To: design team
Subject: kick-off, warehouse lifting robot

Our warehouse customers want racks brought to the pickers instead of pickers walking to the racks. We need a low mobile robot that drives under a rack, raises its deck 60 mm to pick it up, carries it away and sets it down. Its deck must turn, so that the rack keeps its heading while the robot spins beneath it.

**Racks and building**
- Up to 600 kg, 1.2 m square, centre of mass up to 1,000 mm high and 80 mm off the deck's centre in any direction.
- Rack undersides stand 280 to 295 mm above the floor. Keep 15 mm clear when driving under; carry the feet at least 20 mm off the floor.
- The legs leave a clear circle of 1,100 mm, in which the robot must spin. Unladen, it must pass gates 750 mm wide.
- Each rack has a printed code under its centre; stations have codes on the floor. The robot must read both.
- Dry indoor concrete, level, with dips of up to 5 mm under a wheel. Ground clearance at least 20 mm.

**Performance**
- At least 1.3 m/s laden, stopping within 2 m.
- Full lift within 6 s; a quarter turn of the deck within 3 s.
- 8 hours on a charge; it recharges itself.
- Below 200 kg, the limit of the service lift table.

**Safety and service**
- ISO 3691-4, working in aisles closed to people. Stop buttons and pressure-sensitive edges at both ends. A power failure must not drop the rack.
- Battery and fuses must be reachable with the deck in place.

**Business**
- 300 a year, a middle-priced product: cost matters, but not above reliability.
- We are a steel fabrication and machining shop. There is no money for large moulds or dies; small ones are acceptable. Two fitters with a hoist build each robot.

The designer's answer:

**What 600 kg at chest height does**

The weight is easy; its height is not. I design for a centre 1,200 mm high and 100 mm off, to have something in hand over the brief. Robot and load come to about 785 kg. I start at 0.5 m/s² and stop at 1 m/s².

Height is tight too. The lowest rack is at 280 mm, so with 15 mm clear everything must fit under 265. I settle on 259 lowered and 319 raised.

**Staying on the floor**

To spin inside the rack's legs, the body must turn about the deck's own axis. Two steered drive units could do it, but they need two steering motors as well. Two driven wheels on the deck's centre line, steered by their speed difference, do the same with two motors. Four swivel casters carry the corners.

Six wheels on a rigid frame would leave a drive wheel hanging over a 5 mm dip. Springing only the drive wheels fails differently. A stop takes 785 N, so at a friction of 0.3 the wheels need about 2.6 kN of load. The empty robot weighs only 1.8 kN, and such springs would lift it off its casters.

So each side gets a rocker with a drive wheel 180 mm ahead of its pin and a caster 145 mm behind. The wheel takes about 145/325, or 45%, of whatever the pin carries. A cross beam on a centre pin carries the front casters, and the frame stands on three pins. A 270 N spring on each rocker's nose helps the empty robot's grip. I estimate 40% of the weight on the drive wheels laden.

The rear pins are also the tipping line. With the load 100 mm aft, its weight holds the front down with 600 × 9.81 × 0.08 = 471 N m; starting tips it back with 600 × 0.5 × 1.2 = 360 N m, and the springs add 540 × 0.265 = 143 N m. The robot's own weight must make up the difference. I estimate that the front casters keep 490 N, still to be tested.

The front pin is worst off. With the load 100 ahead, in a forward stop before the casters have swung back from reversing, it carries (600 × 9.81 × 0.28 + 600 × 1 × 1.2) / 0.525 = 4.5 kN, acting 100 mm outside the frame. That calls for a 25 mm pin in 42CrMo4, hardened through its root fillet; its fatigue there, with the robot's own weight added, is still to be worked out. The bushes are PTFE-lined and run dry.

**Wheels**

The tyres are 165 mm. Starting takes 390 N plus about 150 N of rolling resistance, or 22 N m a wheel; stopping takes 32. A 750 W servo with a 16:1 hub gearbox gives 35 N m rated and 100 peak, and 1.5 m/s at 2,780 rpm. The gearbox's own bearings carry the wheel. The polyurethane tyre is moulded onto a turned rim, whose crown keys it sideways.

**Lifting without blocking the view**

Load and moving parts weigh about 6.5 kN. A scissor lift starting at 10 degrees would need 6.5 / tan 10° = 37 kN of thrust. One central screw would stand where the camera must look up. I use three 20 x 10 ball screws on a radius of 165, with three guide posts between them for side loads.

The screws must turn together. Three motors would need three brakes, and a single fault would tilt the rack. One 125-tooth central gear drives a 40-tooth gear on each screw, and its hub is hollow for the camera. Together the screws need 6,500 × 0.01 / (2π × 0.9) = 11.5 N m. Through 40:1 that is about 0.3 N m at the motor, against 1.27 rated. At 3,000 rpm the lift rises 12.5 mm/s. Ball screws run back, so the motor's brake holds the load.

A screw's share can reverse when the robot stops with a high load ahead, so each hangs in a double-row angular-contact bearing that holds both ways. The nuts stand on aluminium towers on a 30 mm milled plate. That plate's blank weighs 14 kg in aluminium and would weigh 41 in steel.

**Turning the deck**

A sealed slewing ring with a 290 mm bore carries the deck and forms a well for the camera. The camera stays on the lift's carrier, so nothing electrical turns and I need no slip ring. A rack 1.2 m square has about 144 kg m². Reaching 60 degrees a second in one second takes 151 N m, against 200 rated. The lift's motor, gearbox and pinion serve here too: at the 400 N m peak the pinion carries 400 / 11.6 = 34.5 N m, within the gearbox's 40. The motor is oversized for lifting, but one type does both jobs.

**Making 300 a year**

- The frame, rockers and beam are laser-cut S355, 3 to 15 mm, welded. Pin seats are finished after welding, where distortion would otherwise tilt the pins.
- Lift base and carrier are milled from 6061 plate, with the seats that must agree cut in one set-up.
- Gears are hobbed; pins, posts and towers turned. Most brackets are laser-cut and bent sheet.
- The covers are vacuum-formed ABS, since injection moulds that large are ruled out. The wall therefore leans 2.5 degrees to leave the tool. The wheel arches, lamp windows and tyres need only small moulds.
- The deck is 10 mm aluminium under an 8 mm rubber mat, held by eight M10 screws.

**Power, leads and stopping**

A 51.2 V, 30 Ah lithium iron phosphate battery sits at the rear, with charging contacts on its own bracket so that the dock's push goes into its case. Power runs through fuse and contactor to a fused block. The drives stand in the side bays, outside the rails. The six leads to the carrier cross a free span of about 130 mm; the fixed end stands level with mid-stroke, so they move only 30 mm each way.

Stop buttons, rubber edges, and the lidar's fields feed a two-channel safety relay wired straight to the drives. They brake first, then lose torque, and the brakes fall in.

**Building and servicing it**

The frame is welded and gets its rockers, beam and springs. The lift is built on a bench. Towers go onto the carrier one by one, with each gear mesh in sight, and the three on screws are turned until all feet are level. Their seats in the base have 1 mm of play, so they line up on the carrier before they are tightened. The finished lift drops in on two dowels and four screws. Electrics, skirts, front cover, deck, battery and rear cover follow.

The rear cover slides out under the deck after four screws and frees battery and fuses.

**Check against the brief**

- 600 kg, 1,000 high, 80 off: the rating is 1,200 and 100 by estimate. To be proved by a tilt and braking test.
- Deck stroke 60 mm: met. Clearance under the lowest rack: 21 mm for the 15 asked, met. Feet under the highest rack: 24 mm on a flat floor; 4 mm remain for sag, to be measured. But a 5 mm dip under a rear caster sinks its pin by 5 × 180 / 325 = 2.8 mm and the rack's corner by about 6. That leaves 18 of the 20: missed, so the deck must stand higher, within the 265.
- Spin circle: about 970 mm of 1,100, met. Gate: 656 mm of 750 over the screw heads, met.
- Codes: one camera looks up through the well, one sees 120 x 80 mm of floor, less its extreme corners. The upper one must read from about 59 to 95 mm away; to be tested.
- Dips: 5 mm tilts a rocker about 1 degree; it swings 2.25 freely, so the drive wheels follow: met. The beam turns against two polyurethane sleeves, so a front caster may hang over a dip when the robot is empty; to be tested. Ground clearance 25 mm, at least 20 needed: met.
- Speed 1.5 m/s, over the 1.3: met. Stopping about 1.4 m, or 1.7 on a slick floor with the load ahead: to be tested.
- Lift: 4.8 s plus its ramps, to be tested. Quarter turn: 1 + 0.5 + 1 = 2.5 s, within 3: met.
- 8 hours: 1,536 Wh at an estimated mean of 183 W gives 8.4 h. To be tested; once a tenth of the capacity has aged away it gives 7.6, a miss. That needs a larger battery, or the buyer must be asked about charging within the shift. The charging contacts are at the rear; docking is to be tested too.
- Mass: similar robots suggested 160 kg, but the parts add up to about 185, close under the 200. To be weighed, and lightened if over.
- ISO 3691-4: buttons and edges are fitted at both ends; conformity is to be assessed.
- Holding the rack without power: met by the lift brake, whose 1.3 N m faces 6,500 × 0.01 / (2π × 40) = 0.26.
- Battery and fuse access: met.
- Cost: not costed, nor are the two fitters' hours for 300 a year; both are due before release.

These weak spots stay open. The lidar is no safety scanner, so full speed is only for closed aisles, and reversing is held to 0.05 m/s; the buyer must say whether that pace will do. Stopping at 1 m/s² takes a friction of about 0.31, and 0.40 with the load ahead; the spring brakes alone will skid on a slick floor, so I must ask for the floor's friction and work out the skid. On a 5% slope the load must be centred and the ramps halved. The nuts lean by an estimated 1 in 2,000 under load, which may cost screw life, still to be calculated. The front cover, and with it the drives, comes off only after the deck.

design.py (build123d, millimetres) builds the pieces and their assembly, and ends with product, the parts list, where each made piece names the folder of its shop programs. Its other words: bodies: what moves as one, the first standing still; joins: how the copies of a body hold; joints: a tree, each at 0 in the pose drawn; stops: copies that meet at the end of a range; couples: gears, screws, belts and cables; rolls: how it runs on the floor; springs: their two ends; cables: drawn only; order: each copy with the way it comes from, and how far; show: about six seconds of the product at work; along: threaded on before the wire is fixed; carries: the load of its use; yearly: how many are made in a year; spec: the ratings, loads, sizes and flows of such a product; turn: leaves its place by turning; drives: what moves each axis; tools: tool points with their payload. Part 1 of 4:

FILE: design.py
"""Warehouse lifting mobile robot: two drive wheels, a 60 mm lift and a turning deck for 600 kg. The front is -x, the left side -y."""
import functools
import math

from build123d import *


# ---- Skin
SIDE_X, SIDE_Y, CORNER, END_X, CORNER_R = 298, 325, (374, 283), 460, 30
FLOOR_Z, SKIRT_Z, HOOD_Z, CREASE_Z, TOP_Z = 25, 70, 175, 185, 235
DRAFT, LEAN, WALL = 2.5, 12, 2.8  # the upright walls lean in to leave the forming tool
SEAM, BOND, COVER_HOLE = 0.5, 0.1, 7
SHROUD = [(-288, 95), (-115, 268), (100, 268)]
FENDER_AT, FENDER_R, SHROUD_BLEND, ARCH_NICK = (25, 110), 133, 6, (20, 6)
STEP_X, LEDGE_W, LEDGE_SLOPE, LEDGE_FALL, LEDGE_EDGE, TONGUE = 372, 50, 15, 3, 22, [(449, 42), (428, 60)]
FASCIA_Y, FASCIA_Z, FASCIA_X, FASCIA_TOP, FASCIA_WALL = 279, 157, 356, (164, 205), 2.2
DIMPLE_AT, DIMPLE_D, DIMPLE_DEEP = (-415, 125), 14, 4
LIDAR_X, LIDAR_Z, LIDAR_NOTCH, LIDAR_HOLES = -415, 135, (62, 72), [(x, y) for x in (5, -20) for y in (-20, 20)]
POCKETS = {(-1, -1): (-222, 137, 38, 36), (1, 1): (245, 150, 38, 36), (-1, 1): (219, 135, 66, 36), (1, -1): (-222, 145, 68, 52)}  # by end and side: y, z, width, height
POCKET_DEEP, DEEP_POCKET, OVAL, KEY_SHIFT = 14, (-12, 385), (-125, 132, 86, 36), 10
EYE, EYE_X, EYE_OPENING, PANE = (0, 94, 108, 36), 447, (74, 16), (84, 24, 2)
PORT, PORT_X, PORT_OPENING = (0, 140, 122, 66), 464, (72, 36)
LAMP_TURN, LAMP_Z, LENS, LENS_BOSS, LAMP_PITCH, LAMP_OPENING, LAMP_BOARD = 26.2, 99, (112, 24, 2), (6.4, 10), 72, (222, 82, 15), (84, 20, 1.6)
DISPLAY_X, DISPLAY, LEDGE_SCREWS = 423, (16, 64), [(0, 17), (-24.8, 32), (24.8, 32)]  # screws: turn, distance from the end
BUTTON_D = 22.5  # IEC 60947-5-1 panel hole
MUSHROOM_D, FLUTES, FLUTE_D = 35, 12, 3
SKIRT_T, SLOT_X, SKIRT_SLOT, SKIRT_SLOT_X, SKIRT_PINHOLE = 3, 274, (16, 6.5), 180, (277, 65, 3)
BUMPER_Z, BUMPER_W, BUMPER_TUCK, BUMPER_FOOT, BUMPER_NOSE = (37, 60), 15, 20, 4, 18
ARCH_R, ARCH_FLAT_R, ARCH_LIP_R, ARCH_T, ARCH_DEEP, ARCH_SCREW_X = 115, 98.5, 95.5, 3.5, 25, 107  # the liner behind the flat lets the wheel rise 12, past its squashed buffer
SIDE_SCREW_X, SIDE_SCREW_PITCH, SKIRT_SCREW_Z, KNEE_Z, COVER_SCREW_Z = 183, 30, 55, 71.5, 79
DECK_X, DECK_Y, DECK_SIDE_X, DECK_CORNER, DECK_Z, DECK_T, MAT_T = 430, 305, 272, (362, 250), 241, 10, 8
WELL_D, DECK_CIRCLE, LABEL_X, LABEL = 290, 424, 324, (78, 106)
EYE_BOLTS, PLUG_D = (450, 356), 20  # plugged threads for lifting eyes or a top module
EYE_BOLT_D, INSERT = 12, (16, 1.5)  # M12 steel inserts, flush with both faces of the deck: outer thread and pitch

# ---- Running gear
WHEEL_D, WHEEL_W, WHEEL_Y, RIM_D, RIM_CIRCLE, HUB_D, HUB_FLANGE_D, HUB_SEAT = 165, 50, 275, 138, 110, 96, 124, 28
AXLE_Z, WHEEL_RATIO = WHEEL_D / 2, 16
CROWN = 150, 4  # the rim's crown keys the tyre sideways: diameter, distance from each face
BASE_T, PLATE_T, RAIL_Y, FRAME_X, FRAME_TOP, CROSS_TOP, CROSS_EAR, NOSE_Y = 6, 10, 210, 245, 168, 85, (172, 195, 136), 150  # welded frame
BASE_Z, TAB, RAIL_TABS = FLOOR_Z + BASE_T, 40, (-130, 130)
ARM_T, ARM_Y, ARM_LOBE_R, ARM_LOW, ARM_TOP, STOP_ARM = 15, 250, 54, 52, 132, 90  # rockers
SWING, FREE_SWING = 3, 2.25  # a rocker meets its buffer after the free swing, and nothing else before 3.7 degrees
BEAM_LOW, BEAM_TOP, BEAM_NECK, BEAM_BUFFER_D = 41, 124, 132, 52  # two thick buffers fill their holes: they centre the beam and hold the frame from rolling
SPRING, SPRING_X, SPRING_Y, SPRING_Z = dict(wire=3.5, outer=26, active_coils=12, free_length=96, fitted_length=72), -85, 256, 68  # 11.2 N/mm, 270 N on each rocker's nose
ROD_D, ROD_THREADS, ROD_FOOT, LUG, LUG_SLOT, NOSE = 16, (14, 28), (70, 271), (-17, 29, 32), (21, 18), (-72, 50)  # the spring's rod and the corner of its foot; the lug's ends and width; the nose's corner
BASE_WINDOWS = [(-160, 95, 60, 90), (170, 95, 80, 90)]  # they lighten the base plate where the lift base covers it: x, y, length, width
PAN, PAN_T = (92, 99), 3  # the floor is thinner under each wheel motor: length, y of its inner edge
# The rating holds for 600 kg whose centre lies within 100 of the deck's and at most 1200 high; on a 5% slope it is centred, and the ramps are halved.
#   Load at rest: 40% on the drive wheels (empty 70%). Starting at 0.5 m/s2 with the load 100 aft, the front casters keep 490 N.
#   Stopping at 1 m/s2 takes a friction of 0.31, and 0.40 with the load 100 ahead, when each front caster bears 255 kg.
PIVOT_X = 180  # the frame's rear tipping line
PIN_D, PIN_FLANGE, PIN_CIRCLE, BUSH, BOSS_D, BOSS_SEAT_D, BOSS_L, END_PLAY = 25, (64, 9.5), 48, (28, 16.5, 35, 1.5), 52, 44, 34, 0.3  # ISO 3547 flanged bush
PIN_ROOT, BUSH_MOUTH = 2, 2.5  # the fillet at the journal's root, and the round mouth of the bush that clears it
KEEPER, END_THREAD, STOP_D, STOP_L, STOP_PIN_D, STOP_SEAT_D, BUFFER_L = (34, 6), 16, 40, 47, 28, 24, 24
CASTER_X, CASTER_Y, CASTER_H, CASTER_D, CASTER_W, TRAIL, CASTER_HOLES = 325, 215, 90, 65, 64, 20, (50, 80)
PAD, PAD_SHIFT = (100, 114), -6  # a caster's pad reaches inward, under the beam
BIG_MOTOR = dict(side=80, length=145, flange=8, pilot=70, circle=90, hole=6.6, shaft=19, reach=35, key=6)  # 80 mm servo flange
SMALL_MOTOR = dict(side=60, length=125, flange=6, pilot=50, circle=70, hole=4.5, shaft=14, reach=30, key=5)  # 60 mm servo flange

# ---- Lift and turn
STROKE, OVERRUN, LEAD, LIFT_R, SCREW_TURNS, POST_TURNS = 60, 0.5, 10, 165, (0, 120, 240), (60, 180, 300)
MODULE, BACKLASH, SUN_TEETH, SCREW_TEETH, PINION_TEETH, RING_TEETH, GEAR_Z, GEAR_W = 2, 0.15, 125, 40, 20, 232, 160, 16
LIFT_BASE, LIFT_BASE_X, LIFT_BASE_T = (432, 404), 15, 30  # the ball nuts lean 1 in 2000 under the rated load
LIFT_FEET, LIFT_DOWELS, MOTOR_WELL, MOTOR_WELL_DEEP = (404, 376, LIFT_BASE_X), [(-150, -172), (150, 172)], (55, 68, 214, 68), 20  # the lift motor's well: x, y, length, width
TOWER_D, TOWER_SINK, TOWER_PLAY, TOWER_HOLE, TOWER_TOP, TOWER_THREAD = 62, 2, 1, 7, 142, 14  # the towers line up on the carrier before they are screwed down
NUT_D, NUT_FLANGE, NUT_L, NUT_CIRCLE, SCREW_D, SCREW_FOOT, JOURNAL_D = 36, (58, 10), 50, 47, 20, 36, 15  # DIN 69051 ball nut on four of its six holes
CARRIER_Z, SEAT_Z, WELL_Z, CARRIER_R, EYE_D, WELL_CIRCLE, CARRIER_THREAD = 184, 206, 209, 200, 150, 168, 9  # the top is the well's floor
THRUST, JOURNAL_CAP, JOURNAL_THREAD, RETAINER, RETAINER_CIRCLE = (35, 15.9), (21, 5), 13, (56, 29, 3), 46  # 3202 bearing
SUN_BEARING, SUN_BEARING_Z, SUN_FOOT_Z, HUB_FOOT, HUB_TOP, HUB_BORE, HUB_FLANGE_T = (100, 125, 13), 161, 154, 145, 195, 84, 7  # 61820 bearing
POST_D, POST_HEAD_D, POST_SPIGOT, CUSHION_T = 25, 35, (20, 8), 3
GREASE_GROOVE, NIPPLE_THREAD = (27, 6), 6  # the guide bush's groove: diameter, width; DIN 71412 nipple M6
RACE_D, RING_CIRCLE, RING_H = 374, 330, 30  # slewing ring
ANGLE_RATIO, ANGLE_D, ANGLE_PILOT, ANGLE_CIRCLE, ANGLE_DROP, ANGLE_REACH, ANGLE_WEB, ANGLE_ROOM = 20, 70, 52, 62, 72, 50, 8, 72  # right-angle gearbox of size 70
PINION_D, PINION_Z, LIFT_PINION_TURN, TURN_PINION_TURN, LIFT_FACE_Z = 16, (4, 11, 32), 28, -30, 146
BRACKET, BRACKET_LEG, BRACKET_THREAD, BRACKET_SCREWS, BRACKET_DOWELS = (-38, 54, 76), 36, 16, [(45, -11), (45, 11)], [(45, -25), (45, 25)]
EAR_W, GUARD_T, GUARD_R, GUARD_Z, GUARD_GAP = 86, 1.5, (238.5, 44.5), (171, 238), 3.75  # the turn gearbox's ear, and the guard's middle round ring and ear
GUARD_TURNS, GUARD_SCREW_R, GUARD_CLIP = (45, 165, 285), 190, (20, 24)  # clip: width, height
LIMIT_TURN, LIMIT_R, LIMIT_Y, LIMIT_Z, LIMIT_SLOT, FLAG_R, FLAG_TAB, HOME_AT = 217, 160, 8, 81, (14.5, 8.5), 186, 12, (205, -20)  # position switches
CAMERA_PLATE_T, CAMERA_PLATE_CIRCLE, CAMERA_CIRCLE, LIGHT_D = 2, 132, 64, 56
KEY, PINION_KEY, KEYWAY, FIT = (5, 16), (5, 25), 2.3, 0.05  # DIN 6885 keys and their depth in a hub; a sliding fit's clearance
BUSH_GRIP, BEARING_GRIP = 0.045, 0.02  # interference of a pivot bush, whose bore closes by as much to 25, and of the gear bearing's turning ring (M7)
DOWEL_GRIP, DOWEL_SEAT = 5.98, (6.03, 11)  # the reamers for a tight and a sliding 6 mm dowel, and the latter's depth

# ---- Electrics
SHEET_T, FOOT_T, BATTERY_X, BATTERY, BATTERY_HEAD = 3, 5, 338, (140, 296, 150), (76, 12)  # the head holds its protection board: length, height
BATTERY_FOOT, BATTERY_LUG, BATTERY_TOE, BATTERY_GRIP = (419, 122), 24, (40, 6), (364, 150, 72, 24, 12)  # the rear screws lie outside the deck; toe: y, reach into the cross member; grip: x, z, size
BATTERY_SOCKET, CHARGE_SOCKET = (296, 160, 148), (423, 0, 120)
DOCK_X, DOCK_W, DOCK_WAY, DOCK_STEP, DOCK_FEET, PORT_FLANGE, PORT_HOLES = 444, 112, (44, 20), 92, [(-40, 68), (40, 68)], (104, 50, 5), [(-44, 0), (44, 0)]
COVER_PLUG, COVER_SOCKET, FRONT_PLUG_AT, REAR_PLUG_AT = (34, 40, 26), (16, 24), (-366, 150), (70, -283)
DRIVE_X, DRIVE_Z, DRIVE, DRIVE_PITCH, DRIVE_PLUG = (-210, -138), 90, (64, 86, 32), 98, 8  # lift or turn, then wheel, outside each rail
DRIVE_SOCKETS = {"encoder": (112, 36, 12), "motor": (88, 40, 20), "signals": (70, 56, 9), "supply": (56, 56, 12)}  # z, width, height
DIN_X, DIN_L, MODULES = -348, 296, {"Safety relay": (-112, 45, 100), "PLC": (-31, 110, 75), "Motion module": (46, 40, 75), "Radio": (83, 30, 90), "Converter": (122, 40, 90)}  # y, width, height
DIN_PITCH, END_BRACKET = 266, (44, 6, 35)  # between the rail's screws; a bracket at each end of the row: length, width, height
PANEL_X, PANEL_Z, PANEL_T, PANEL_NICK = (95, 305), (152, 230), 4, (110, 170)  # a panel on each rail, under the rear cover; its nick clears the guard
PANEL_STEP = 270, 159  # the panel's lower edge steps up over the battery's leads: x, z
BOARD_AT, BOARD_HOLES, POWER_BOARD, SPACER_L, SPEAKER_AT = (167, 199), (100, 52), (110, 62, 1.6), 8, (266, 199)  # on the left panel
BLOCK_AT, CONTACTOR_AT, FUSE_AT, EAR_PITCH = (148, 199), (224, 199), (290, 195), 58  # on the right panel
CHOPPER_AT, CHOPPER = (152, 100), (86, 54, 28)  # inside the bulkhead, which takes its heat
FLOOR_EYE_Z, FLOOR_CAMERA, FLOOR_EYES, STAND_X, STAND_FEET = 100, (44, 48, 30), [(96, 64), (88, 56), (38, 44)], 52, [(74, -18), (74, 18)]  # sees 120 x 80 of the floor through base plate, lift base and stand
HANGER_X, HANGER_Z, ANCHOR_X, LANES, CLAMP = -52, 109.5, -186, {46: 4.5, 60: 7.5, 74: 5}, (60, 40, 14)  # the leads across the lift: y and diameter; their clamp: y, width, height
SOCKETS, LAMP_SOCKET = {"supply": (-36, -12), "controls": (-36, 14), "lamp 1": (-12, 20), "lamp 2": (3, 20), "lamp 3": (18, 20), "lamp 4": (33, 20), "speaker": (38, -14)}, 25
RAIL_WAY, FRONT_WAY, MOTOR_WAY = (-174, FRAME_TOP, 48, 60), (0, 142, 66, 32), (96, 143)  # cable and motor ways
WAY_R, GROMMET_T, GROMMET_LIP = 10, 1.5, 3
TRAY, TRAY_T, TRAY_Z, TRAY_X, TRAY_Y, TRAY_PITCH, TRAY_SCREW_Z = (160, 51, 8), 1.5, 150, 163, 120, 120, 163  # cable trays over the rockers and the beam: length, width, lip
MAST_X, MAST_FEET, CLIP_TURN, CLIP_FOOT, BRACKET_FOOT = -396, [(-420, -54), (-420, 54)], 10, 20, (300, 90)
CLEAR = {3: 3.4, 4: 4.5, 5: 5.5, 6: 6.6, 8: 9, 10: 11}
LOOSE = {5: 6.5, 6: 7.5}  # holes that take up the tolerance of a bent or welded piece
COUNTERBORE = {5: (10, 5.5), 6: (11, 6.5), 8: (14, 8.5)}
SUNK = 2.24  # ISO 10642 head over thread
PITCH = {3: 0.5, 4: 0.7, 5: 0.8, 6: 1, 8: 1.25, 10: 1.5, 12: 1.75}

END_R = (CORNER[1] ** 2 + (END_X - CORNER[0]) ** 2) / (2 * (END_X - CORNER[0]))
END_C = END_X - END_R
LIFT_TOP = BASE_Z + LIFT_BASE_T
NUT_TOP = TOWER_TOP + NUT_FLANGE[1]
JOURNAL_TOP = CARRIER_Z + THRUST[1] - 0.5
LIMIT_HEIGHTS = LIMIT_Z, LIMIT_Z + FLAG_TAB + STROKE  # the tab's lower edge reaches one as the lift comes down to 0, its upper edge the other at full stroke
ANCHOR_Z = HANGER_Z + STROKE / 2
NOTCH = MOTOR_WAY[0] - 4, ARM_Y - BIG_MOTOR["length"] - 6  # for a wheel motor in the lift base: width, y of its end
POST_FOOT = NUT_TOP - NUT_L - STROKE - OVERRUN
PAD_TOP = CASTER_H + PLATE_T
BEAM_X = FRAME_X + ARM_Y - RAIL_Y - PLATE_T
LIFT_PINION_R, TURN_PINION_R = MODULE * (SUN_TEETH + PINION_TEETH) / 2, MODULE * (RING_TEETH + PINION_TEETH) / 2
BOSS_Z = PIN_FLANGE[1] + BUSH[3]
PIN_L = BOSS_Z + BOSS_L + BUSH[3] + END_PLAY
STOP_HOLE_D = round(STOP_D + 4 * STOP_ARM * math.sin(math.radians(FREE_SWING / 2)))
ROD_L = SPRING_Z + SPRING["fitted_length"] - BASE_Z
WHEEL_BAY_Y = ARM_Y - 8
BATTERY_BACK = BATTERY_X + BATTERY[0] / 2
PANEL_Y = RAIL_Y + PLATE_T + PANEL_T
LOW, HIGH = (Align.CENTER, Align.CENTER, Align.MIN), (Align.CENTER, Align.CENTER, Align.MAX)
CUT = Mode.SUBTRACT

# Turned pieces, as z, diameter, z, diameter, z: the outside, then the bore.
RIM = (0, RIM_D, CROWN[1], CROWN[0], WHEEL_W - CROWN[1], RIM_D, WHEEL_W), (0, HUB_FLANGE_D + 1, HUB_SEAT, HUB_D, WHEEL_W)
PIN = (-PLATE_T + 1, PIN_D - FIT, 0, PIN_FLANGE[0], PIN_FLANGE[1], PIN_D - FIT, PIN_L), None
BOSS = (0, BOSS_D, BOSS_L - ARM_T, BOSS_SEAT_D, BOSS_L), (0, BUSH[0], BOSS_L)
STOP_PIN = (-PLATE_T + 3, STOP_SEAT_D - 0.3, 0, STOP_PIN_D, STOP_L), None
ROD = (0, ROD_D, ROD_L), None
TOWER = (0, TOWER_D, TOWER_TOP - LIFT_TOP + TOWER_SINK), (0, NUT_D, TOWER_TOP - LIFT_TOP + TOWER_SINK)
GUIDE_FOOT = NUT_FLANGE[1] - NUT_L + CUSHION_T
GUIDE_BUSH = (GUIDE_FOOT, NUT_D - FIT, 0, *NUT_FLANGE), (GUIDE_FOOT, POST_D, NUT_FLANGE[1])
POST = (POST_FOOT - CARRIER_Z, POST_D - 2 * FIT, NUT_TOP + OVERRUN + CUSHION_T - CARRIER_Z, POST_HEAD_D, 0, POST_SPIGOT[0] - FIT, POST_SPIGOT[1] - 1), None
SUN = (SUN_FOOT_Z - GEAR_Z, 144, 0, MODULE * (SUN_TEETH + 2), GEAR_W), (SUN_FOOT_Z - GEAR_Z, SUN_BEARING[1] - BEARING_GRIP, SUN_BEARING_Z + SUN_BEARING[2] - GEAR_Z, 119, GEAR_W)
SCREW_GEAR = (0, MODULE * (SCREW_TEETH + 2), GEAR_W, 25, CARRIER_Z - GEAR_Z), (0, JOURNAL_D, CARRIER_Z - GEAR_Z)
PINION = (PINION_Z[0], 26, PINION_Z[1], MODULE * (PINION_TEETH + 2), PINION_Z[2]), (PINION_Z[0], PINION_D, PINION_Z[2])
GEAR_HUB = (HUB_FOOT - CARRIER_Z, SUN_BEARING[0], SUN_BEARING_Z + SUN_BEARING[2] - CARRIER_Z, 106, -HUB_FLANGE_T, 184, 0, EYE_D - 2 * FIT, HUB_TOP - CARRIER_Z), (HUB_FOOT - CARRIER_Z, HUB_BORE, HUB_TOP - CARRIER_Z)
COVER_POST, POST_THREAD = ((0, 12, HOOD_Z - DIMPLE_DEEP - WALL - BASE_Z), None), 12
HUB_GROOVE, SUN_GROOVE = (96.5, 3.15), (128.2, 2.65)  # grooves for a DIN 471 circlip and an SB snap ring: diameter, width


def tan(angle):
    return math.tan(math.radians(angle))


def polar(r, angle):
    return r * math.cos(math.radians(angle)), r * math.sin(math.radians(angle))


def ring_of(circle, count, first=0):
    return [polar(circle / 2, first + 360 * k / count) for k in range(count)]


def grid(dx, dy, x=0, y=0):
    return [(x + i * dx / 2, y + j * dy / 2) for i in (-1, 1) for j in (-1, 1)]


def round_lift(turn, r=LIFT_R, z=0):
    return Rot(0, 0, turn) * Pos(r, 0, z)


def moved(place, points):
    return [tuple((place * Pos(*p)).position)[:2] for p in points]


def both_sides(half):
    return [*half, *((x, -y) for x, y in half[::-1])]


def shoulders(row, hollow=False, edge=0.5):
    """The points (r, z) of a turned surface, with a lead-in chamfer on each edge."""
    way, zs, rs, points = -1 if hollow else 1, row[::2], [d / 2 for d in row[1::2]], []
    for k, r in enumerate(rs):
        before, after = (min(edge, way * (r - rs[j]) / 2) if 0 <= j < len(rs) else edge for j in (k - 1, k + 1))
        points += [(r - way * before, zs[k]), (r, zs[k] + before)] if before > 0 else [(r, zs[k])]
        points += [(r, zs[k + 1] - after), (r - way * after, zs[k + 1])] if after > 0 else [(r, zs[k + 1])]
    return points


def upright(points):
    with BuildSketch(Plane.XZ) as sketch:
        with BuildLine():
            Polyline(*points, close=True)
        make_face()
    return sketch.sketch


def half_section(outside, bore=None, edge=0.5):
    return upright(shoulders(outside, edge=edge) + (shoulders(bore, True, edge) if bore else [(0, outside[0]), (0, outside[-1])])[::-1])


def bores(points, d, z0, z1, point=False):
    """Cuts a hole from z0 to z1 at each point of the piece being built; point: it ends in the drill's cone."""
    way = 1 if z1 > z0 else -1
    with BuildPart() as drill:
        revolve(upright([(0, z0), (d / 2, z0), (d / 2, z1), (0, z1 + way * 0.182 * d * point)]), Axis.Z)
    with Locations(*points):
        add(drill.part, mode=CUT)


def tapped(points, m, z, depth):
    """Blind threads from the face at z; depth is negative downward."""
    bores(points, m, z, z + depth)
    bores(points, {8: 6.8}.get(m, m - PITCH[m]), z, z + depth + math.copysign(2.5 * PITCH[m], depth), point=True)


def teeth(count):
    """An involute gear's outline, with a tooth on +x."""
    pitch = MODULE * count / 2
    base, root, tip = pitch * math.cos(math.radians(20)), pitch - 1.25 * MODULE, pitch + MODULE
    roll = lambda r: math.tan(math.acos(min(base / r, 1))) - math.acos(min(base / r, 1))
    half = lambda r: math.degrees((math.pi * MODULE / 2 - BACKLASH) / (2 * pitch) + roll(pitch) - roll(r))
    foot = root + 0.35 * MODULE
    flank = [(r, half(r)) for r in (foot, pitch - 0.5 * MODULE, pitch, pitch + 0.5 * MODULE, tip)]
    gap = half(foot) + math.degrees(0.25 * MODULE / root)
    with BuildLine() as tooth:
        for side in (-1, 1):
            Spline(*(polar(r, side * a) for r, a in flank))
            Line(polar(root, side * gap), polar(foot, side * half(foot)))
        Line(polar(tip, -half(tip)), polar(tip, half(tip)))
        Line(polar(root, gap), polar(root, 360 / count - gap))
    with BuildSketch() as sketch:
        make_face([Rot(0, 0, 360 * k / count) * edge for k in range(count) for edge in tooth.edges()])
    return sketch.sketch


def meshed(count, toward, mate_count):
    """The turn of a gear that stands in the direction toward from its mate, whose tooth is on +x."""
    return toward + 180 + 180 / count + toward * mate_count / count


def bent(points, t=SHEET_T):
    """The middle line (x, z) of a bent strip, with an inside radius of one thickness."""
    with BuildLine() as line:
        FilletPolyline(*points, radius=1.5 * t)
    return line.line


def counterbores(points, m, z, depth):
    """For cap screws, from the face at z; depth is negative downward."""
    bores(points, CLEAR[m], z, z + depth)
    bores(points, COUNTERBORE[m][0], z, z + math.copysign(COUNTERBORE[m][1], depth))


def keyway(bore, z0, z1):
    with Locations((bore / 2, 0, z0)):
        Box(2 * KEYWAY, KEY[0], z1 - z0, align=LOW, mode=CUT)


def key_seat(shaft, z, key=KEY):
    with BuildSketch(Plane.YZ.offset(shaft / 2 - 3)) as seat:
        with Locations((0, z)):
            SlotOverall(key[1], key[0], rotation=90)
    return seat.sketch


# ---- Covers
def inset_at(z):
    return (min(z, CREASE_Z) - SKIRT_Z) * tan(DRAFT) + max(z - CREASE_Z, 0) * tan(LEAN)


def oblong(side_x, side_y, corner, end_x, radius):
    with BuildSketch() as sketch:
        with BuildLine():
            x, y = corner
            Polyline((-x, -y), (-side_x, -side_y), (side_x, -side_y), (x, -y))
            ThreePointArc((x, -y), (end_x, 0), (x, y))
            Polyline((x, y), (side_x, side_y), (-side_x, side_y), (-x, y))
            ThreePointArc((-x, y), (-end_x, 0), (-x, -y))
        make_face()
        if radius:
            fillet(sketch.vertices(), radius)
    return sketch.sketch


def plan(inset, z, until=None):
    """The body's outline at height z; until: where its rear end is cut off square."""
    with BuildSketch(Plane.XY.offset(z)) as sketch:
        add(oblong(SIDE_X, SIDE_Y, CORNER, END_X, 0))
        if until:
            split(bisect_by=Plane.YZ.offset(until), keep=Keep.BOTTOM)
        fillet(sketch.vertices().filter_by(lambda v: abs(v.Y) > 100), CORNER_R)
        if inset:
            offset(amount=-inset)
    return sketch.sketch


def top_edges(builder):
    return builder.faces().sort_by(Axis.Z)[-1].outer_wire().edges()


@functools.cache
def front_form(w, foot=SKIRT_Z):
    """The front cover as a solid, w under its skin."""
    with BuildPart() as hood:
        extrude(plan(inset_at(foot) + w, foot), HOOD_Z - w - foot, taper=DRAFT)
        fillet(top_edges(hood), 10 - w)
        floor, r = HOOD_Z - DIMPLE_DEEP - w, DIMPLE_D / 2 + w * tan(15)
        with Locations(*((x, y, floor) for x, y in both_sides([DIMPLE_AT]))):
            Cone(r, r + 6 / tan(30), 6, align=LOW, mode=CUT)
    with BuildPart() as shroud:
        with BuildSketch(Plane.XY.offset(HOOD_Z - 10)) as outline:
            Polygon(*both_sides(SHROUD)[::-1], align=None)
            fillet(outline.vertices(), 50)
            if w:
                offset(amount=-w)
        extrude(amount=TOP_Z - w - HOOD_Z + 10, taper=LEAN)
        fillet(top_edges(shroud), 8 - w)
        add(hood.part)
        top = shroud.faces().filter_by(Plane.XY).filter_by_position(Axis.Z, HOOD_Z - w - 0.1, HOOD_Z - w + 0.1)[0]
        fillet(top.inner_wires().sort_by(SortBy.LENGTH)[-1].edges(), SHROUD_BLEND + w)
    with BuildPart() as fender:
        with BuildSketch(Plane.XZ) as outline:
            with Locations(FENDER_AT):
                Circle(FENDER_R - w)
            with Locations((-150, 120)):
                Rectangle(210, TOP_Z - w - 120, align=Align.MIN, mode=Mode.INTERSECT)
            fillet(outline.vertices().group_by(Axis.Y)[-1].sort_by(Axis.X)[0], 40 - w)
        extrude(amount=SIDE_Y + 10, both=True)
        with BuildSketch(Plane.YZ):
            side = [(SIDE_Y - inset_at(z) - w, z) for z in (100, CREASE_Z, TOP_Z + 10)]
            Polygon(*side, *((-y, z) for y, z in side[::-1]), align=None)
        extrude(amount=200, both=True, mode=Mode.INTERSECT)
        fillet([e for e in fender.edges() for c in [e.center()] if abs(c.Y) > 250 and c.Z > 125 and c.X < 59 and abs(c.Z - CREASE_Z) > 0.01], 8 - w)
    with BuildPart() as form:
        add([shroud.part, fender.part])
        split(bisect_by=Plane.YZ.offset(30 + w), keep=Keep.BOTTOM)
    return form.part


def ledge_z(inset, w=0):
    return CREASE_Z + (inset - inset_at(CREASE_Z)) * tan(LEDGE_SLOPE) - w * math.hypot(1, tan(LEDGE_SLOPE))


@functools.cache
def rear_body(w, foot):
    """The rear wall and its ledge, steep at the rim and flatter within, as a solid w under the skin."""
    inset = LEDGE_W + w * tan((LEDGE_SLOPE + LEDGE_FALL) / 2)
    knee, level = END_R - inset, ledge_z(inset, w)
    slope = upright([(END_R + 5, ledge_z(-5, w)), (END_R + 5, TOP_Z), (knee - 100, TOP_Z), (knee - 100, level + 100 * tan(LEDGE_FALL)), (knee, level)])
    with BuildPart() as body:
        extrude(plan(inset_at(foot) + w, foot), TOP_Z - 15 - foot, taper=DRAFT)
        revolve(Pos(END_C, 0) * Rot(0, 0, -80) * slope, Axis((END_C, 0, 0), (0, 0, 1)), 160, mode=CUT)
        split(bisect_by=Plane.YZ.offset(FASCIA_X - 15), keep=Keep.TOP)
        ledge = body.faces().filter_by(lambda f: 0.9 < f.normal_at().Z < 0.99).sort_by(SortBy.AREA)[-1]
        fillet(ledge.edges().filter_by(lambda e: e.center().X > FASCIA_X - 14 and e.center().Z < level - 1), 9 - w)
    return body.part


@functools.cache
def rear_form(w, foot=SKIRT_Z):
    """The rear cover as a solid, w under its skin."""
    with BuildPart() as upper:
        extrude(plan(inset_at(foot) + w, foot, STEP_X), CREASE_Z - foot, taper=DRAFT)
        extrude(upper.faces().sort_by(Axis.Z)[-1], TOP_Z - w - CREASE_Z, taper=LEAN)
        fillet(top_edges(upper), 8 - w)
    with BuildPart() as form:
        add([upper.part, rear_body(w, foot)])
        split(bisect_by=Plane.YZ.offset(-30 - w), keep=Keep.TOP)
    return form.part


def wall_plane(side, z, x=0):
    """The cover's side wall at height z: x along the robot, z outward."""
    return Plane((x, side * (SIDE_Y - inset_at(z)), z), (-side, 0, 0), (0, side, tan(DRAFT)))


def end_plane(end, turn, z, under=0):
    """The end wall, turn degrees round its arc toward +y and so far under the skin: x level, z outward."""
    (x, y), (u, v) = polar(END_R - inset_at(z) - under, turn), polar(1, turn)
    return Plane((end * (END_C + x), y, z), (-end * v * end, end * u, 0), (end * u, v, tan(DRAFT)))


def end_face(end, x, y=0, z=0):
    return Plane((end * x, y, z), (0, end, 0), (end, 0, 0))


def ledge_plane(turn, inset):
    (x, y), (u, v) = polar(END_R - inset, turn), polar(1, turn)
    return Plane((END_C + x, y, ledge_z(inset)), (-v, u, 0), (u * tan(LEDGE_SLOPE), v * tan(LEDGE_SLOPE), 1))


def pocket_floor(end, side):
    """The floor of a button's seat lies along the wall; that of the deep pocket at the rear left nearly square to the robot."""
    (y, z), r = POCKETS[end, side][:2], END_R - POCKET_DEEP
    turn, x = DEEP_POCKET if (end, side) == (1, -1) else (math.degrees(math.asin(y / r)), END_C + math.sqrt(r ** 2 - y ** 2))
    u, v = polar(1, turn)
    return Plane((end * x, y, z), (-v, end * u, 0), (end * u, v, 0))


def button_seat(end, side):
    """The key switch stands toward the outer end of its pocket, the buttons in the middle of theirs."""
    floor = pocket_floor(end, side)
    return floor.shift_origin(floor.origin - floor.x_dir * KEY_SHIFT * ((end, side) == (-1, 1)))


def recess(end, size, floor, w, radius=5, flare=0):
    """The room of a recess that draws along x, w larger all round. flare widens it upward."""
    y, z, width, height = size
    start = abs(floor.origin.X) + 45
    with BuildPart() as room:
        with BuildSketch(end_face(end, start, y, z)) as mouth:
            Trapezoid(width, height, 90 - flare, rotation=180)
            fillet(mouth.vertices(), radius)
            offset(amount=w + 45 * tan(3))
        extrude(amount=-80, taper=3)
        split(bisect_by=floor.offset(-w), keep=Keep.TOP)
        fillet(room.faces().sort_by(Axis.X)[0 if end > 0 else -1].edges(), 2.5 + w)
    return room.part


def round_rims(builder, radius):
    wall = builder.faces().filter_by(GeomType.CONE).sort_by(SortBy.AREA)[-1]
    fillet([e for wire in wall.inner_wires() for e in wire.edges()], radius)


@functools.cache
def front_fascia_form(w):
    under, foot = WALL + BOND + w, SKIRT_Z - 15
    with BuildPart() as form:
        extrude(plan(inset_at(foot) + under, foot), FASCIA_TOP[0] + 15 - foot, taper=DRAFT)
        split(bisect_by=Plane.YZ.offset(15 - FASCIA_X), keep=Keep.BOTTOM)
        add([recess(-1, POCKETS[-1, s], pocket_floor(-1, s), w) for s in (-1, 1)], mode=CUT)
        add(recess(-1, EYE, end_face(-1, EYE_X), w, flare=12), mode=CUT)
        round_rims(form, 4.5 - w)
    return form.part


@functools.cache
def rear_fascia_form(w):
    with BuildPart() as port:
        with BuildSketch(end_face(1, PORT_X - 30, *PORT[:2])):
            RectangleRounded(PORT[2] - 2 * w + 3, PORT[3] - 2 * w + 3, 8 - w)
        extrude(amount=30 - w, taper=3)
        fillet(port.faces().sort_by(Axis.X)[-1].edges(), 4.5 - w)
    with BuildPart() as form:
        add(rear_body(WALL + BOND + w, SKIRT_Z - 15))
        add([recess(1, POCKETS[1, s], pocket_floor(1, s), w) for s in (-1, 1)], mode=CUT)
        add(recess(1, OVAL, end_plane(1, math.degrees(math.asin(OVAL[0] / END_R)), OVAL[1], 12), w, OVAL[3] / 2 - 1), mode=CUT)
        round_rims(form, 4.5 - w)
        add(port.part)
        wall = form.faces().filter_by(GeomType.CONE).sort_by(SortBy.AREA)[-1]
        fillet(wall.inner_wires().sort_by(lambda wire: abs(wire.bounding_box().center().Y))[0].edges(), 2.5 + w)
    return form.part


def lamp_openings(end):
    with BuildSketch(end_face(end, END_X)) as sketch:
        with Locations((LAMP_OPENING[0], LAMP_Z), (-LAMP_OPENING[0], LAMP_Z)):
            RectangleRounded(*LAMP_OPENING[1:], 3.5)
    return sketch.sketch


def fascia_openings(end):
    with BuildSketch(end_face(end, END_X + 10)) as sketch:
        with Locations((0, (EYE if end < 0 else PORT)[1])):
            RectangleRounded(*(EYE_OPENING if end < 0 else PORT_OPENING), 4)
    return sketch.sketch


def pierce(planes, d, depth=8):
    with Locations(*planes):
        Cylinder(d / 2, 2 * depth, mode=CUT)


def make_front_fascia():
    with BuildPart() as fascia:
        add(front_fascia_form(0))
        add(front_fascia_form(FASCIA_WALL), mode=CUT)
        with Locations((-FASCIA_X, 0, SKIRT_Z + SEAM)):
            Box(150, 2 * SIDE_Y, FASCIA_TOP[0] - SKIRT_Z - SEAM, align=(Align.MAX, Align.CENTER, Align.MIN), mode=Mode.INTERSECT)
        extrude(lamp_openings(-1), -95, mode=CUT)
        extrude(fascia_openings(-1), -40, mode=CUT)
        pierce([button_seat(-1, s) for s in (-1, 1)], BUTTON_D, 4)
    return fascia.part


def display_outline(grow=0):
    with BuildSketch(Plane.XY.offset(TOP_Z)) as sketch:
        with Locations((DISPLAY_X, 0)):
            RectangleRounded(DISPLAY[0] + grow, DISPLAY[1] + grow, 3.5)
    return sketch.sketch


def make_rear_fascia():
    with BuildPart() as fascia:
        add(rear_fascia_form(0))
        add(rear_fascia_form(FASCIA_WALL), mode=CUT)
        with Locations((FASCIA_X, 0, SKIRT_Z + SEAM)):
            Box(150, 2 * SIDE_Y, FASCIA_TOP[1] - SKIRT_Z - SEAM, align=(Align.MIN, Align.CENTER, Align.MIN), mode=Mode.INTERSECT)
        extrude(lamp_openings(1), -95, mode=CUT)
        extrude(fascia_openings(1), -20, mode=CUT)
        extrude(display_outline(1), -55, mode=CUT)
        pierce([button_seat(1, s) for s in (-1, 1)], BUTTON_D, 4)
        pierce([ledge_plane(*at) for at in LEDGE_SCREWS], CLEAR[4])
    return fascia.part


def cover_screws(end):
    return [wall_plane(s, COVER_SCREW_Z, end * (SIDE_SCREW_X + k * SIDE_SCREW_PITCH / 2)) for s in (-1, 1) for k in (-1, 1)]


def cut_sides(end):
    """Wheel openings and screw holes of a cover."""
    with Locations((0, 0, AXLE_Z)):
        Cylinder(ARCH_R + SEAM, 3 * SIDE_Y, rotation=(90, 0, 0), mode=CUT)
        Box(2 * (ARCH_R + SEAM), 3 * SIDE_Y, AXLE_Z, align=HIGH, mode=CUT)
    pierce(cover_screws(end), COVER_HOLE, 6)


def guard_line(out=0, seam=0):
    """Round the slewing ring and the turn pinion, out beyond the middle of the guard's sheet; it starts and ends at the seam, opposite the pinion."""
    big, small = (r + out for r in GUARD_R)
    flank, start, pinion = math.degrees(math.acos((big - small) / TURN_PINION_R)), 180 - math.degrees(seam / 2 / big), Vector(TURN_PINION_R, 0)
    with BuildLine() as line:
        for s in (-1, 1):
            ThreePointArc(polar(big, s * start), polar(big, s * 90), polar(big, s * flank))
            Line(polar(big, s * flank), pinion + polar(small, s * flank))
        ThreePointArc(*(pinion + polar(small, turn) for turn in (-flank, 0, flank)))
    return Wire(line.edges()).rotate(Axis.Z, TURN_PINION_TURN)


def top_opening():
    with BuildSketch(Plane.XY.offset(TOP_Z)) as sketch:
        make_face(guard_line(GUARD_T / 2 + GUARD_GAP).edges())
    return sketch.sketch


NICK_LINE = [(-ARCH_NICK[0], AXLE_Z + math.sqrt(ARCH_R ** 2 - ARCH_NICK[0] ** 2)), (0, AXLE_Z + ARCH_R + ARCH_NICK[1])]


def lidar_notch():
    with BuildSketch(Plane.XY.offset(HOOD_Z)) as sketch:
        with Locations((LIDAR_X, 0)):
            RectangleRounded(*LIDAR_NOTCH, 3.5)
    return sketch.sketch


def make_front_cover():
    with BuildPart() as cover:
        add(front_form(0))
        add(front_form(WALL, SKIRT_Z - 10), mode=CUT)
        split(bisect_by=Plane.YZ.offset(-SEAM), keep=Keep.BOTTOM)
        with Locations((-END_X, 0, FASCIA_Z)):
            Box(250, 2 * FASCIA_Y, FASCIA_Z, align=HIGH, mode=CUT)
        cut_sides(-1)
        extrude(upright([*NICK_LINE, (0, AXLE_Z)]), SIDE_Y, both=True, mode=CUT)
        extrude(top_opening(), -8, mode=CUT)
        extrude(lidar_notch(), -8, mode=CUT)
        bores(both_sides([DIMPLE_AT]), COVER_HOLE, HOOD_Z, HOOD_Z - 12)
    return cover.part


def rear_notch():
    """What the rear fascia fills, seen from above."""
    with BuildSketch(Plane.XY.offset(TOP_Z)) as sketch:
        with Locations((STEP_X - 5, 0)):
            Rectangle(150, 2 * FASCIA_Y, align=(Align.MIN, Align.CENTER))
        with Locations((END_C, 0)):
            Circle(END_R - LEDGE_EDGE, mode=CUT)
        Polygon(*both_sides(TONGUE[::-1])[::-1], align=None, mode=CUT)
        fillet(sketch.vertices().filter_by(lambda v: v.X < END_X), 8.5)
    return sketch.sketch


def make_rear_cover():
    with BuildPart() as cover:
        add(rear_form(0))
        add(rear_form(WALL, SKIRT_Z - 10), mode=CUT)
        split(bisect_by=Plane.YZ.offset(SEAM), keep=Keep.TOP)
        extrude(rear_notch(), -TOP_Z, mode=CUT)
        cut_sides(1)
        extrude(top_opening(), -8, mode=CUT)
        extrude(display_outline(1), -55, mode=CUT)
        pierce([ledge_plane(*at) for at in LEDGE_SCREWS], CLEAR[4], 5)
    return cover.part


LENS_R = END_R - inset_at(LAMP_Z) - WALL


def make_lamp_lens():
    with BuildPart() as lens:
        with BuildSketch(Plane.XY.offset(-5)):
            RectangleRounded(*LENS[:2], 3)
        extrude(amount=10)
        with Locations((0, 0, -LENS_R)):
            Cylinder(LENS_R + LENS[2], 2 * LENS[1], rotation=(90, 0, 0), mode=Mode.INTERSECT)
            Cylinder(LENS_R, 2 * LENS[1], rotation=(90, 0, 0), mode=CUT)
        with Locations(*((x, 0, -LENS_BOSS[1]) for x in (-LAMP_PITCH / 2, LAMP_PITCH / 2))):
            Cone(LENS_BOSS[0] / 2 - 0.3, LENS_BOSS[0] / 2, LENS_BOSS[1] - 0.5, align=LOW)
            Cone(1.25, 1.1, LENS_BOSS[1] - 1.4, align=LOW, mode=CUT)
    return lens.part


def make_pane():
    with BuildPart() as pane:
        with BuildSketch():
            RectangleRounded(*PANE[:2], 10)
        extrude(amount=PANE[2])
    return pane.part


ARCH_BACK = [(ARCH_LIP_R, ARCH_T - ARCH_DEEP), (ARCH_LIP_R + 2.2, ARCH_T - ARCH_DEEP), (ARCH_FLAT_R + 0.5, 0), (ARCH_R, 0)]
ARCH_HOLES = [(s * ARCH_SCREW_X, COVER_SCREW_Z - AXLE_Z) for s in (-1, 1)]


def make_arch():
    with BuildPart() as arch:
        revolve(upright([*ARCH_BACK, (ARCH_R, 1.5), (ARCH_R - 0.3, ARCH_T), (ARCH_FLAT_R, ARCH_T), (ARCH_LIP_R + 1.2, ARCH_T - 2.3)]), Axis.Z)
        split(bisect_by=Plane((0, FLOOR_Z + 2 - AXLE_Z, 0), z_dir=(0, 1, -tan(3))), keep=Keep.TOP)
        with Locations(*((x, y, ARCH_T) for x, y in ARCH_HOLES)):
            CounterSinkHole(CLEAR[4] / 2, SUNK * 4 / 2, counter_sink_angle=90)
    return arch.part


SKIRT_OUT = SKIRT_T - WALL - inset_at(KNEE_Z)
CHAMFER = math.degrees(math.atan2(SIDE_Y - CORNER[1], CORNER[0] - SIDE_X))
END_TURN = math.degrees(math.asin((CORNER[1] - 10) / END_R))


def skirt_line(out):
    """Half of the skirt's plan line from the middle of the end, out beyond the skin: its corners and the arc's end."""
    arc_end = Vector(END_C, 0) + Vector(*polar(END_R + out, END_TURN))
    side = Vector(SIDE_X + out * tan(CHAMFER / 2), SIDE_Y + out)
    run, slant = Vector(*polar(1, END_TURN + 90)), Vector(*polar(1, -CHAMFER))
    return arc_end, arc_end + run * ((side - arc_end).cross(slant).Z / run.cross(slant).Z), side


def end_line(out, *tail):
    """The line round one end: the arc, then the corners of tail on both sides."""
    arc_end, corner, _ = skirt_line(out)
    with BuildLine() as line:
        ThreePointArc((arc_end.X, -arc_end.Y), (END_X + out, 0), arc_end)
        mirror(FilletPolyline(arc_end, corner, *tail, radius=CORNER_R + out), Plane.XZ)
    return line.line


def skirt_middle():
    side = skirt_line(SKIRT_OUT - SKIRT_T / 2)[2]
    return end_line(SKIRT_OUT - SKIRT_T / 2, side, (ARCH_LIP_R, side.Y))


def make_skirt():
    corner = skirt_line(SKIRT_OUT - SKIRT_T / 2)[1]
    with BuildPart() as skirt:
        with BuildSketch(Plane.XY.offset(FLOOR_Z)):
            trace(skirt_middle(), SKIRT_T)
        extrude(amount=SKIRT_Z - FLOOR_Z - SEAM)
        with Locations((0, 0, AXLE_Z)):
            Cylinder(ARCH_R + SEAM, 3 * SIDE_Y, rotation=(90, 0, 0), mode=CUT)
        mouth = corner + Vector(*polar(9, 180 - CHAMFER))
        across = Vector(*polar(20, 90 - CHAMFER))
        for s in (-1, 1):
            with BuildSketch(Plane.XY.offset(BUMPER_Z[0])):
                Polygon(*[(p.X, s * p.Y) for p in (mouth - across, mouth + across, Vector(SLOT_X, SIDE_Y + 40), Vector(SLOT_X, SIDE_Y - 20))][::s], align=None)
            extrude(amount=BUMPER_Z[1] - BUMPER_Z[0], mode=CUT)
        with BuildSketch(Plane.XZ):
            with Locations(*((SKIRT_SLOT_X + k * SIDE_SCREW_PITCH / 2, SKIRT_SCREW_Z) for k in (-1, 1))):
                SlotOverall(*SKIRT_SLOT)
            with Locations(SKIRT_PINHOLE[:2]):
                Circle(SKIRT_PINHOLE[2] / 2)
        extrude(amount=2 * SIDE_Y, both=True, mode=CUT)
    return skirt.part


def make_bumper():
    out = SKIRT_OUT + BOND
    knee = skirt_line(out)[1] + Vector(*polar(16, 180 - CHAMFER))
    with BuildPart() as bumper:
        with BuildSketch(Plane.XZ) as profile:
            with Locations((END_X + out, 0)):
                Rectangle(BUMPER_W - out, BUMPER_NOSE, align=(Align.MIN, Align.CENTER))
                Rectangle(BUMPER_FOOT, BUMPER_Z[1] - BUMPER_Z[0] - 1, align=(Align.MIN, Align.CENTER))
            fillet(profile.vertices().group_by(Axis.X)[-1], 8)
        sweep(path=Wire(end_line(out, knee, (SLOT_X + 5, SIDE_Y - BUMPER_TUCK)).edges()))
    return bumper.part


def strip(points, width, t=SHEET_T):
    with BuildSketch(Plane.XZ) as profile:
        trace(bent(points, t), t)
    extrude(profile.sketch, width / 2, both=True)


HALF_T = SHEET_T / 2
CLIP_LINE = [(-CLIP_FOOT - 10, HALF_T), (-HALF_T, HALF_T), (-HALF_T, SKIRT_Z - BASE_Z - 8)]


def make_skirt_clip():
    with BuildPart() as clip:
        strip(CLIP_LINE, 20)
        bores([(-CLIP_FOOT, 0)], LOOSE[5], 0, SHEET_T)
    return clip.part


BRACKET_FACE = SIDE_Y + SKIRT_OUT - SKIRT_T
SIDE_BRACKET_L = 2 * (SIDE_SCREW_X - ARCH_SCREW_X + 7)
SIDE_BRACKET_LINE = [(-32, FOOT_T / 2), (-FOOT_T / 2, FOOT_T / 2), *((-FOOT_T / 2 - (z - KNEE_Z) * tan(DRAFT), z - BASE_Z) for z in (KNEE_Z, COVER_SCREW_Z + 17))]


def side_bracket_holes():
    """Planes and threads of the holes in the upright, which stands at x = 0 and faces +x."""
    lean = Plane((SIDE_Y - inset_at(COVER_SCREW_Z) - BRACKET_FACE, 0, COVER_SCREW_Z - BASE_Z), (0, 1, 0), (1, 0, tan(DRAFT))).offset(-WALL)
    flat = Plane((0, 0, SKIRT_SCREW_Z - BASE_Z), (0, 1, 0), (1, 0, 0))
    return [(p.shift_origin(p.origin + Vector(0, s * y, 0)), m) for p, y, m in ((lean, SIDE_SCREW_PITCH / 2, 5), (flat, SIDE_SCREW_PITCH / 2, 5), (lean, SIDE_SCREW_X - ARCH_SCREW_X, 4)) for s in (-1, 1)]

def make_side_bracket():
    with BuildPart() as bracket:
        strip(SIDE_BRACKET_LINE, SIDE_BRACKET_L, FOOT_T)
        bores([(BRACKET_FOOT[0] - BRACKET_FACE, s * BRACKET_FOOT[1] / 2) for s in (-1, 1)], LOOSE[5], 0, FOOT_T)
        for plane, m in side_bracket_holes():
            pierce([plane], m, FOOT_T + 1)
    return bracket.part


def deck_outline():
    return oblong(DECK_SIDE_X, DECK_Y, DECK_CORNER, DECK_X, 70)


def make_deck():
    with BuildPart() as deck:
        with BuildSketch():
            add(deck_outline())
            Circle(WELL_D / 2, mode=CUT)
            with PolarLocations(DECK_CIRCLE / 2, 8):
                Circle(CLEAR[10] / 2, mode=CUT)
        extrude(amount=DECK_T)
        bores(grid(*EYE_BOLTS), INSERT[0], 0, DECK_T)
    return deck.part


def make_mat():
    with BuildPart() as mat:
        with BuildSketch():
            add(deck_outline())
            Circle(WELL_D / 2, mode=CUT)
            with PolarLocations(DECK_CIRCLE / 2, 8):
                Circle(11, mode=CUT)
            with GridLocations(*EYE_BOLTS, 2, 2):
                Circle(PLUG_D / 2 + SEAM, mode=CUT)
            with Locations((LABEL_X, 0)):
                RectangleRounded(*LABEL, 1, mode=CUT)
        extrude(amount=MAT_T)
    return mat.part


def make_rating_plate():
    with BuildPart() as plate:
        with BuildSketch():
            RectangleRounded(LABEL[0] - 2, LABEL[1] - 2, 1)
        extrude(amount=1)
    return plate.part


# ---- Frame and suspension
def clip_place(end, side):
    return Rot(0, 0, 90 - 90 * end) * Pos(END_C, 0, BASE_Z) * Rot(0, 0, side * CLIP_TURN) * Pos(END_R + SKIRT_OUT - SKIRT_T - 0.1, 0)


def ears(at, pitch=EAR_PITCH):
    return [(at[0] + s * pitch / 2, at[1]) for s in (-1, 1)]


# A sixth of a turn of a tower is 6 2/3 teeth of its gear: with the play of its holes, each gear meshes at the same height of nut.
FLANGE_HOLES, TOWER_FEET = ring_of(NUT_CIRCLE, 4, 45), ring_of(NUT_CIRCLE, 6)
FLANGE_SCREWS, TOWER_SCREWS = ([p for turn in SCREW_TURNS + POST_TURNS for p in moved(round_lift(turn), holes)] for holes in (FLANGE_HOLES, TOWER_FEET))
SIDE_FEET = [(e * SIDE_SCREW_X + k * BRACKET_FOOT[1] / 2, s * BRACKET_FOOT[0]) for e in (-1, 1) for s in (-1, 1) for k in (-1, 1)]
CLIP_FEET = [moved(clip_place(e, s), [(-CLIP_FOOT, 0)])[0] for e in (-1, 1) for s in (-1, 1)]
DIN_FEET = [(DIN_X, s * DIN_PITCH / 2) for s in (-1, 1)]
ROW_ENDS = [(DIN_X, y + s * (width + END_BRACKET[1]) / 2) for s, (y, width, _) in ((-1, MODULES["Safety relay"]), (1, MODULES["Converter"]))]
FEET, SHEET_FEET, ROD_FEET = SIDE_FEET + both_sides([BATTERY_FOOT]), MAST_FEET + CLIP_FEET, [(SPRING_X, s * SPRING_Y) for s in (-1, 1)]
BASE_THREADS, BASE_SUNK = {6: grid(*LIFT_FEET), 5: FEET + SHEET_FEET + DIN_FEET}, {5: both_sides([DIMPLE_AT]), 6: ROD_FEET}


def make_base_plate():
    nose = END_R + SKIRT_OUT - SKIRT_T - 1
    with BuildPart() as plate:
        with BuildSketch() as outline:
            with Locations((END_C, 0)):
                Circle(nose)
            with Locations((-END_C, 0)):
                Circle(nose, mode=Mode.INTERSECT)
            Rectangle(2 * END_X, 2 * NOSE_Y, mode=Mode.INTERSECT)
            Rectangle(2 * FRAME_X, 2 * SIDE_Y - 14)
            bay = [(ARCH_FLAT_R, SIDE_Y), (-ARCH_FLAT_R, SIDE_Y), (-ARCH_FLAT_R, ROD_FOOT[1]), (-ROD_FOOT[0], ROD_FOOT[1]), (-ROD_FOOT[0], WHEEL_BAY_Y), (ARCH_FLAT_R, WHEEL_BAY_Y)]
            for s in (-1, 1):
                Polygon(*[(x, s * y) for x, y in bay][::s], align=None, mode=CUT)
            fillet(outline.vertices(), 12)
            with Locations((0, WHEEL_BAY_Y), (0, -WHEEL_BAY_Y)):
                RectangleRounded(PAN[0], 2 * (WHEEL_BAY_Y - PAN[1]), 8, mode=CUT)
            with Locations(*((x, s * (RAIL_Y + PLATE_T / 2)) for x in RAIL_TABS for s in (-1, 1))):
                Rectangle(TAB + 0.4, PLATE_T + 0.4, mode=CUT)
            with Locations(*TOWER_SCREWS):
                Circle(6.5, mode=CUT)
            RectangleRounded(*FLOOR_EYES[0], 10, mode=CUT)
            for x, y, *size in BASE_WINDOWS:
                with Locations((x, y), (x, -y)):
                    RectangleRounded(*size, 15, mode=CUT)
            with Locations(LIFT_DOWELS[0]):
                Circle(3.2, mode=CUT)
            with Locations(LIFT_DOWELS[1]):
                SlotOverall(9, 6.4, rotation=math.degrees(math.atan2(*LIFT_DOWELS[1][::-1])), mode=CUT)
        extrude(amount=BASE_T)
        for m, points in BASE_THREADS.items():
            bores(points, m, 0, BASE_T)
        for m, points in BASE_SUNK.items():
            with Locations(*(Plane((x, y, 0), z_dir=(0, 0, -1)) for x, y in points)):
                CounterSinkHole(CLEAR[m] / 2, SUNK * m / 2, counter_sink_angle=90)
    return plate.part


def make_motor_pan():
    """Shuts the base plate's window, flush with its underside, and leaves the motor room to sink; y = 0 is its outer edge."""
    with BuildPart() as pan:
        with BuildSketch():
            RectangleRounded(PAN[0] - 0.3, 2 * (WHEEL_BAY_Y - PAN[1]) - 0.3, 8)
            split(bisect_by=Plane.XZ)
        extrude(amount=PAN_T)
    return pan.part


def pin_holes(x):
    return [(x + u, AXLE_Z + v) for u, v in ring_of(PIN_CIRCLE, 4, 45)]


def tray_holes(x):
    return ears((x, TRAY_SCREW_Z), TRAY_PITCH)


DRIVE_EARS = [(0, s * DRIVE_PITCH / 2) for s in (-1, 1)]
RAIL_THREADS = {5: tray_holes(0) + tray_holes(TRAY_X), 4: [(x, DRIVE_Z + z) for x in DRIVE_X for _, z in DRIVE_EARS]}


def make_rail():
    with BuildPart() as rail:
        with BuildSketch():
            with Locations((0, BASE_Z)):
                Rectangle(2 * FRAME_X, FRAME_TOP - BASE_Z, align=LOW[1:])
            with Locations(*((x, BASE_Z) for x in RAIL_TABS)):
                Rectangle(TAB, BASE_T - 1, align=HIGH[1:])
            with Locations((0, 0)):
                RectangleRounded(MOTOR_WAY[0], 2 * MOTOR_WAY[1], 8, mode=CUT)
            with Locations(RAIL_WAY[:2]):
                RectangleRounded(*RAIL_WAY[2:], WAY_R, mode=CUT)
            with Locations((PIVOT_X - STOP_ARM, AXLE_Z)):
                Circle(STOP_SEAT_D / 2, mode=CUT)
        extrude(amount=PLATE_T)
        bores([(PIVOT_X, AXLE_Z)], PIN_D, 0, PLATE_T)
        bores(pin_holes(PIVOT_X), CLEAR[6], 0, PLATE_T)
        for m, points in RAIL_THREADS.items():
            bores(points, m, 0, PLATE_T)
    return rail.part


BULKHEAD_THREADS = {5: tray_holes(-TRAY_Y) + tray_holes(TRAY_Y), 4: ears((-CHOPPER_AT[0], CHOPPER_AT[1]), DRIVE_PITCH)}


def make_bulkhead():
    with BuildPart() as bulkhead:
        with BuildSketch():
            with Locations((0, BASE_Z)):
                Rectangle(2 * RAIL_Y, FRAME_TOP - BASE_Z, align=LOW[1:])
            with Locations(FRONT_WAY[:2]):
                RectangleRounded(*FRONT_WAY[2:], WAY_R, mode=CUT)
            with Locations(*ears((0, AXLE_Z), 2 * STOP_ARM)):
                Circle(STOP_SEAT_D / 2, mode=CUT)
        extrude(amount=PLATE_T)
        bores([(0, AXLE_Z)], PIN_D, 0, PLATE_T)
        bores(pin_holes(0), CLEAR[6], 0, PLATE_T)
        for m, points in BULKHEAD_THREADS.items():
            bores(points, m, 0, PLATE_T)
    return bulkhead.part


def make_cross_member():
    """Low under the turn gearbox; its ears hold the rails upright against the wheels' overhang, and its notches hold the battery's toes down."""
    foot, neck, top = CROSS_EAR
    half = [(RAIL_Y, BASE_Z), (RAIL_Y, top), (neck, top), (foot, CROSS_TOP)]
    with BuildPart() as member:
        with BuildSketch() as outline:
            Polygon(*half, *((-y, z) for y, z in half[::-1]), align=None)
            fillet(outline.vertices().filter_by(lambda v: abs(v.X) < RAIL_Y - 1), 12)
            with Locations(*ears((0, BASE_Z), 2 * BATTERY_TOE[0])):
                RectangleRounded(BATTERY_LUG + 1.5, 2 * FOOT_T + 1, 1, mode=CUT)
        extrude(amount=PLATE_T)
    return member.part


MOTOR_SCREWS, GEARBOX_SCREWS = ring_of(BIG_MOTOR["circle"], 4, 45), ring_of(BIG_MOTOR["circle"], 8, 22.5)


def make_left_rocker():
    """About the wheel's axle; z = 0 is the motor's seat."""
    low, top, pad, end = ARM_LOW - AXLE_Z, ARM_TOP - AXLE_Z, PAD_TOP - AXLE_Z, CASTER_X + PAD_SHIFT + PAD[0] / 2 - 12
    ledge = SPRING_Z - BASE_T - AXLE_Z
    with BuildPart() as rocker:
        with BuildSketch() as outline:
            Polygon((0, -ARM_LOBE_R), (PIVOT_X, low - 4), (FRAME_X - 25, low), (FRAME_X + 17, pad), (end, pad), (end, pad + 12), (FRAME_X, top), (0, ARM_LOBE_R), align=None)
            fillet(outline.vertices().filter_by(lambda v: 1 < v.X < end - 1), 10)
            Circle(ARM_LOBE_R + 0.2)
            Polygon((0, ledge), (NOSE[0], ledge), (NOSE[0], NOSE[1] - AXLE_Z), (0, -ARM_LOBE_R), align=None)
            with Locations((PIVOT_X, 0)):
                Circle(BOSS_SEAT_D / 2 + 0.15, mode=CUT)
            with Locations((PIVOT_X - STOP_ARM, 0)):
                Circle(STOP_HOLE_D / 2, mode=CUT)
        extrude(amount=ARM_T)
        bores([(0, 0)], BIG_MOTOR["pilot"], 0, ARM_T)
        bores(MOTOR_SCREWS, 6, 0, ARM_T)
        counterbores(GEARBOX_SCREWS, 6, 0, ARM_T)
    return rocker.part


def make_right_rocker():
    with BuildPart() as rocker:
        mirror(make_left_rocker(), Plane.YZ)
    return rocker.part


def make_spring_lug():
    """Lies on a rocker's nose and seats the spring; the rod passes through its slot."""
    with BuildPart() as lug:
        with BuildSketch():
            with Locations(((LUG[0] + LUG[1]) / 2, 0)):
                RectangleRounded(LUG[1] - LUG[0], LUG[2], 4)
            SlotOverall(*LUG_SLOT, mode=CUT)
        extrude(amount=BASE_T)
    return lug.part


def make_spring_rod():
    with BuildPart() as rod:
        revolve(half_section(*ROD), Axis.Z)
        tapped([(0, 0)], 6, 0, ROD_THREADS[0])
        tapped([(0, 0)], 8, ROD_L, -ROD_THREADS[1])
    return rod.part


def make_rocker_spring():
    with BuildPart() as spring:
        with BuildSketch():
            Circle(SPRING["outer"] / 2)
            Circle(SPRING["outer"] / 2 - SPRING["wire"], mode=CUT)
        extrude(amount=SPRING["fitted_length"])
    return spring.part


def make_beam():
    """Low in the middle, under the leads from the bulkhead, and deep at the necks, which the casters twist."""
    low, top, neck, pad = (z - AXLE_Z for z in (BEAM_LOW, BEAM_TOP, BEAM_NECK, PAD_TOP))
    end = CASTER_Y + PAD[1] / 2 - 22
    half = [(STOP_ARM + 28, low), (NOSE_Y, pad), (end, pad), (end, pad + 15), (NOSE_Y, neck), (TRAY_Y - TRAY[0] / 2, top)]
    with BuildPart() as beam:
        with BuildSketch() as outline:
            Polygon(*half, *((-x, y) for x, y in half[::-1]), align=None)
            fillet(outline.vertices().filter_by(lambda v: abs(v.X) < end - 1), 8)
            Circle(BOSS_SEAT_D / 2 + 0.15, mode=CUT)
            with Locations(*ears((0, 0), 2 * STOP_ARM)):
                Circle(BEAM_BUFFER_D / 2 + 0.25, mode=CUT)
        extrude(amount=ARM_T)
    return beam.part


def make_caster_pad():
    """About the caster's axis; +x is the robot's end."""
    with BuildPart() as pad:
        with BuildSketch():
            with Locations((PAD_SHIFT, 0)):
                RectangleRounded(*PAD, 20)
        extrude(amount=PLATE_T)
        bores(grid(*CASTER_HOLES), 8, 0, PLATE_T)
    return pad.part


def make_pivot_boss():
    with BuildPart() as boss:
        revolve(half_section(*BOSS), Axis.Z)
    return boss.part
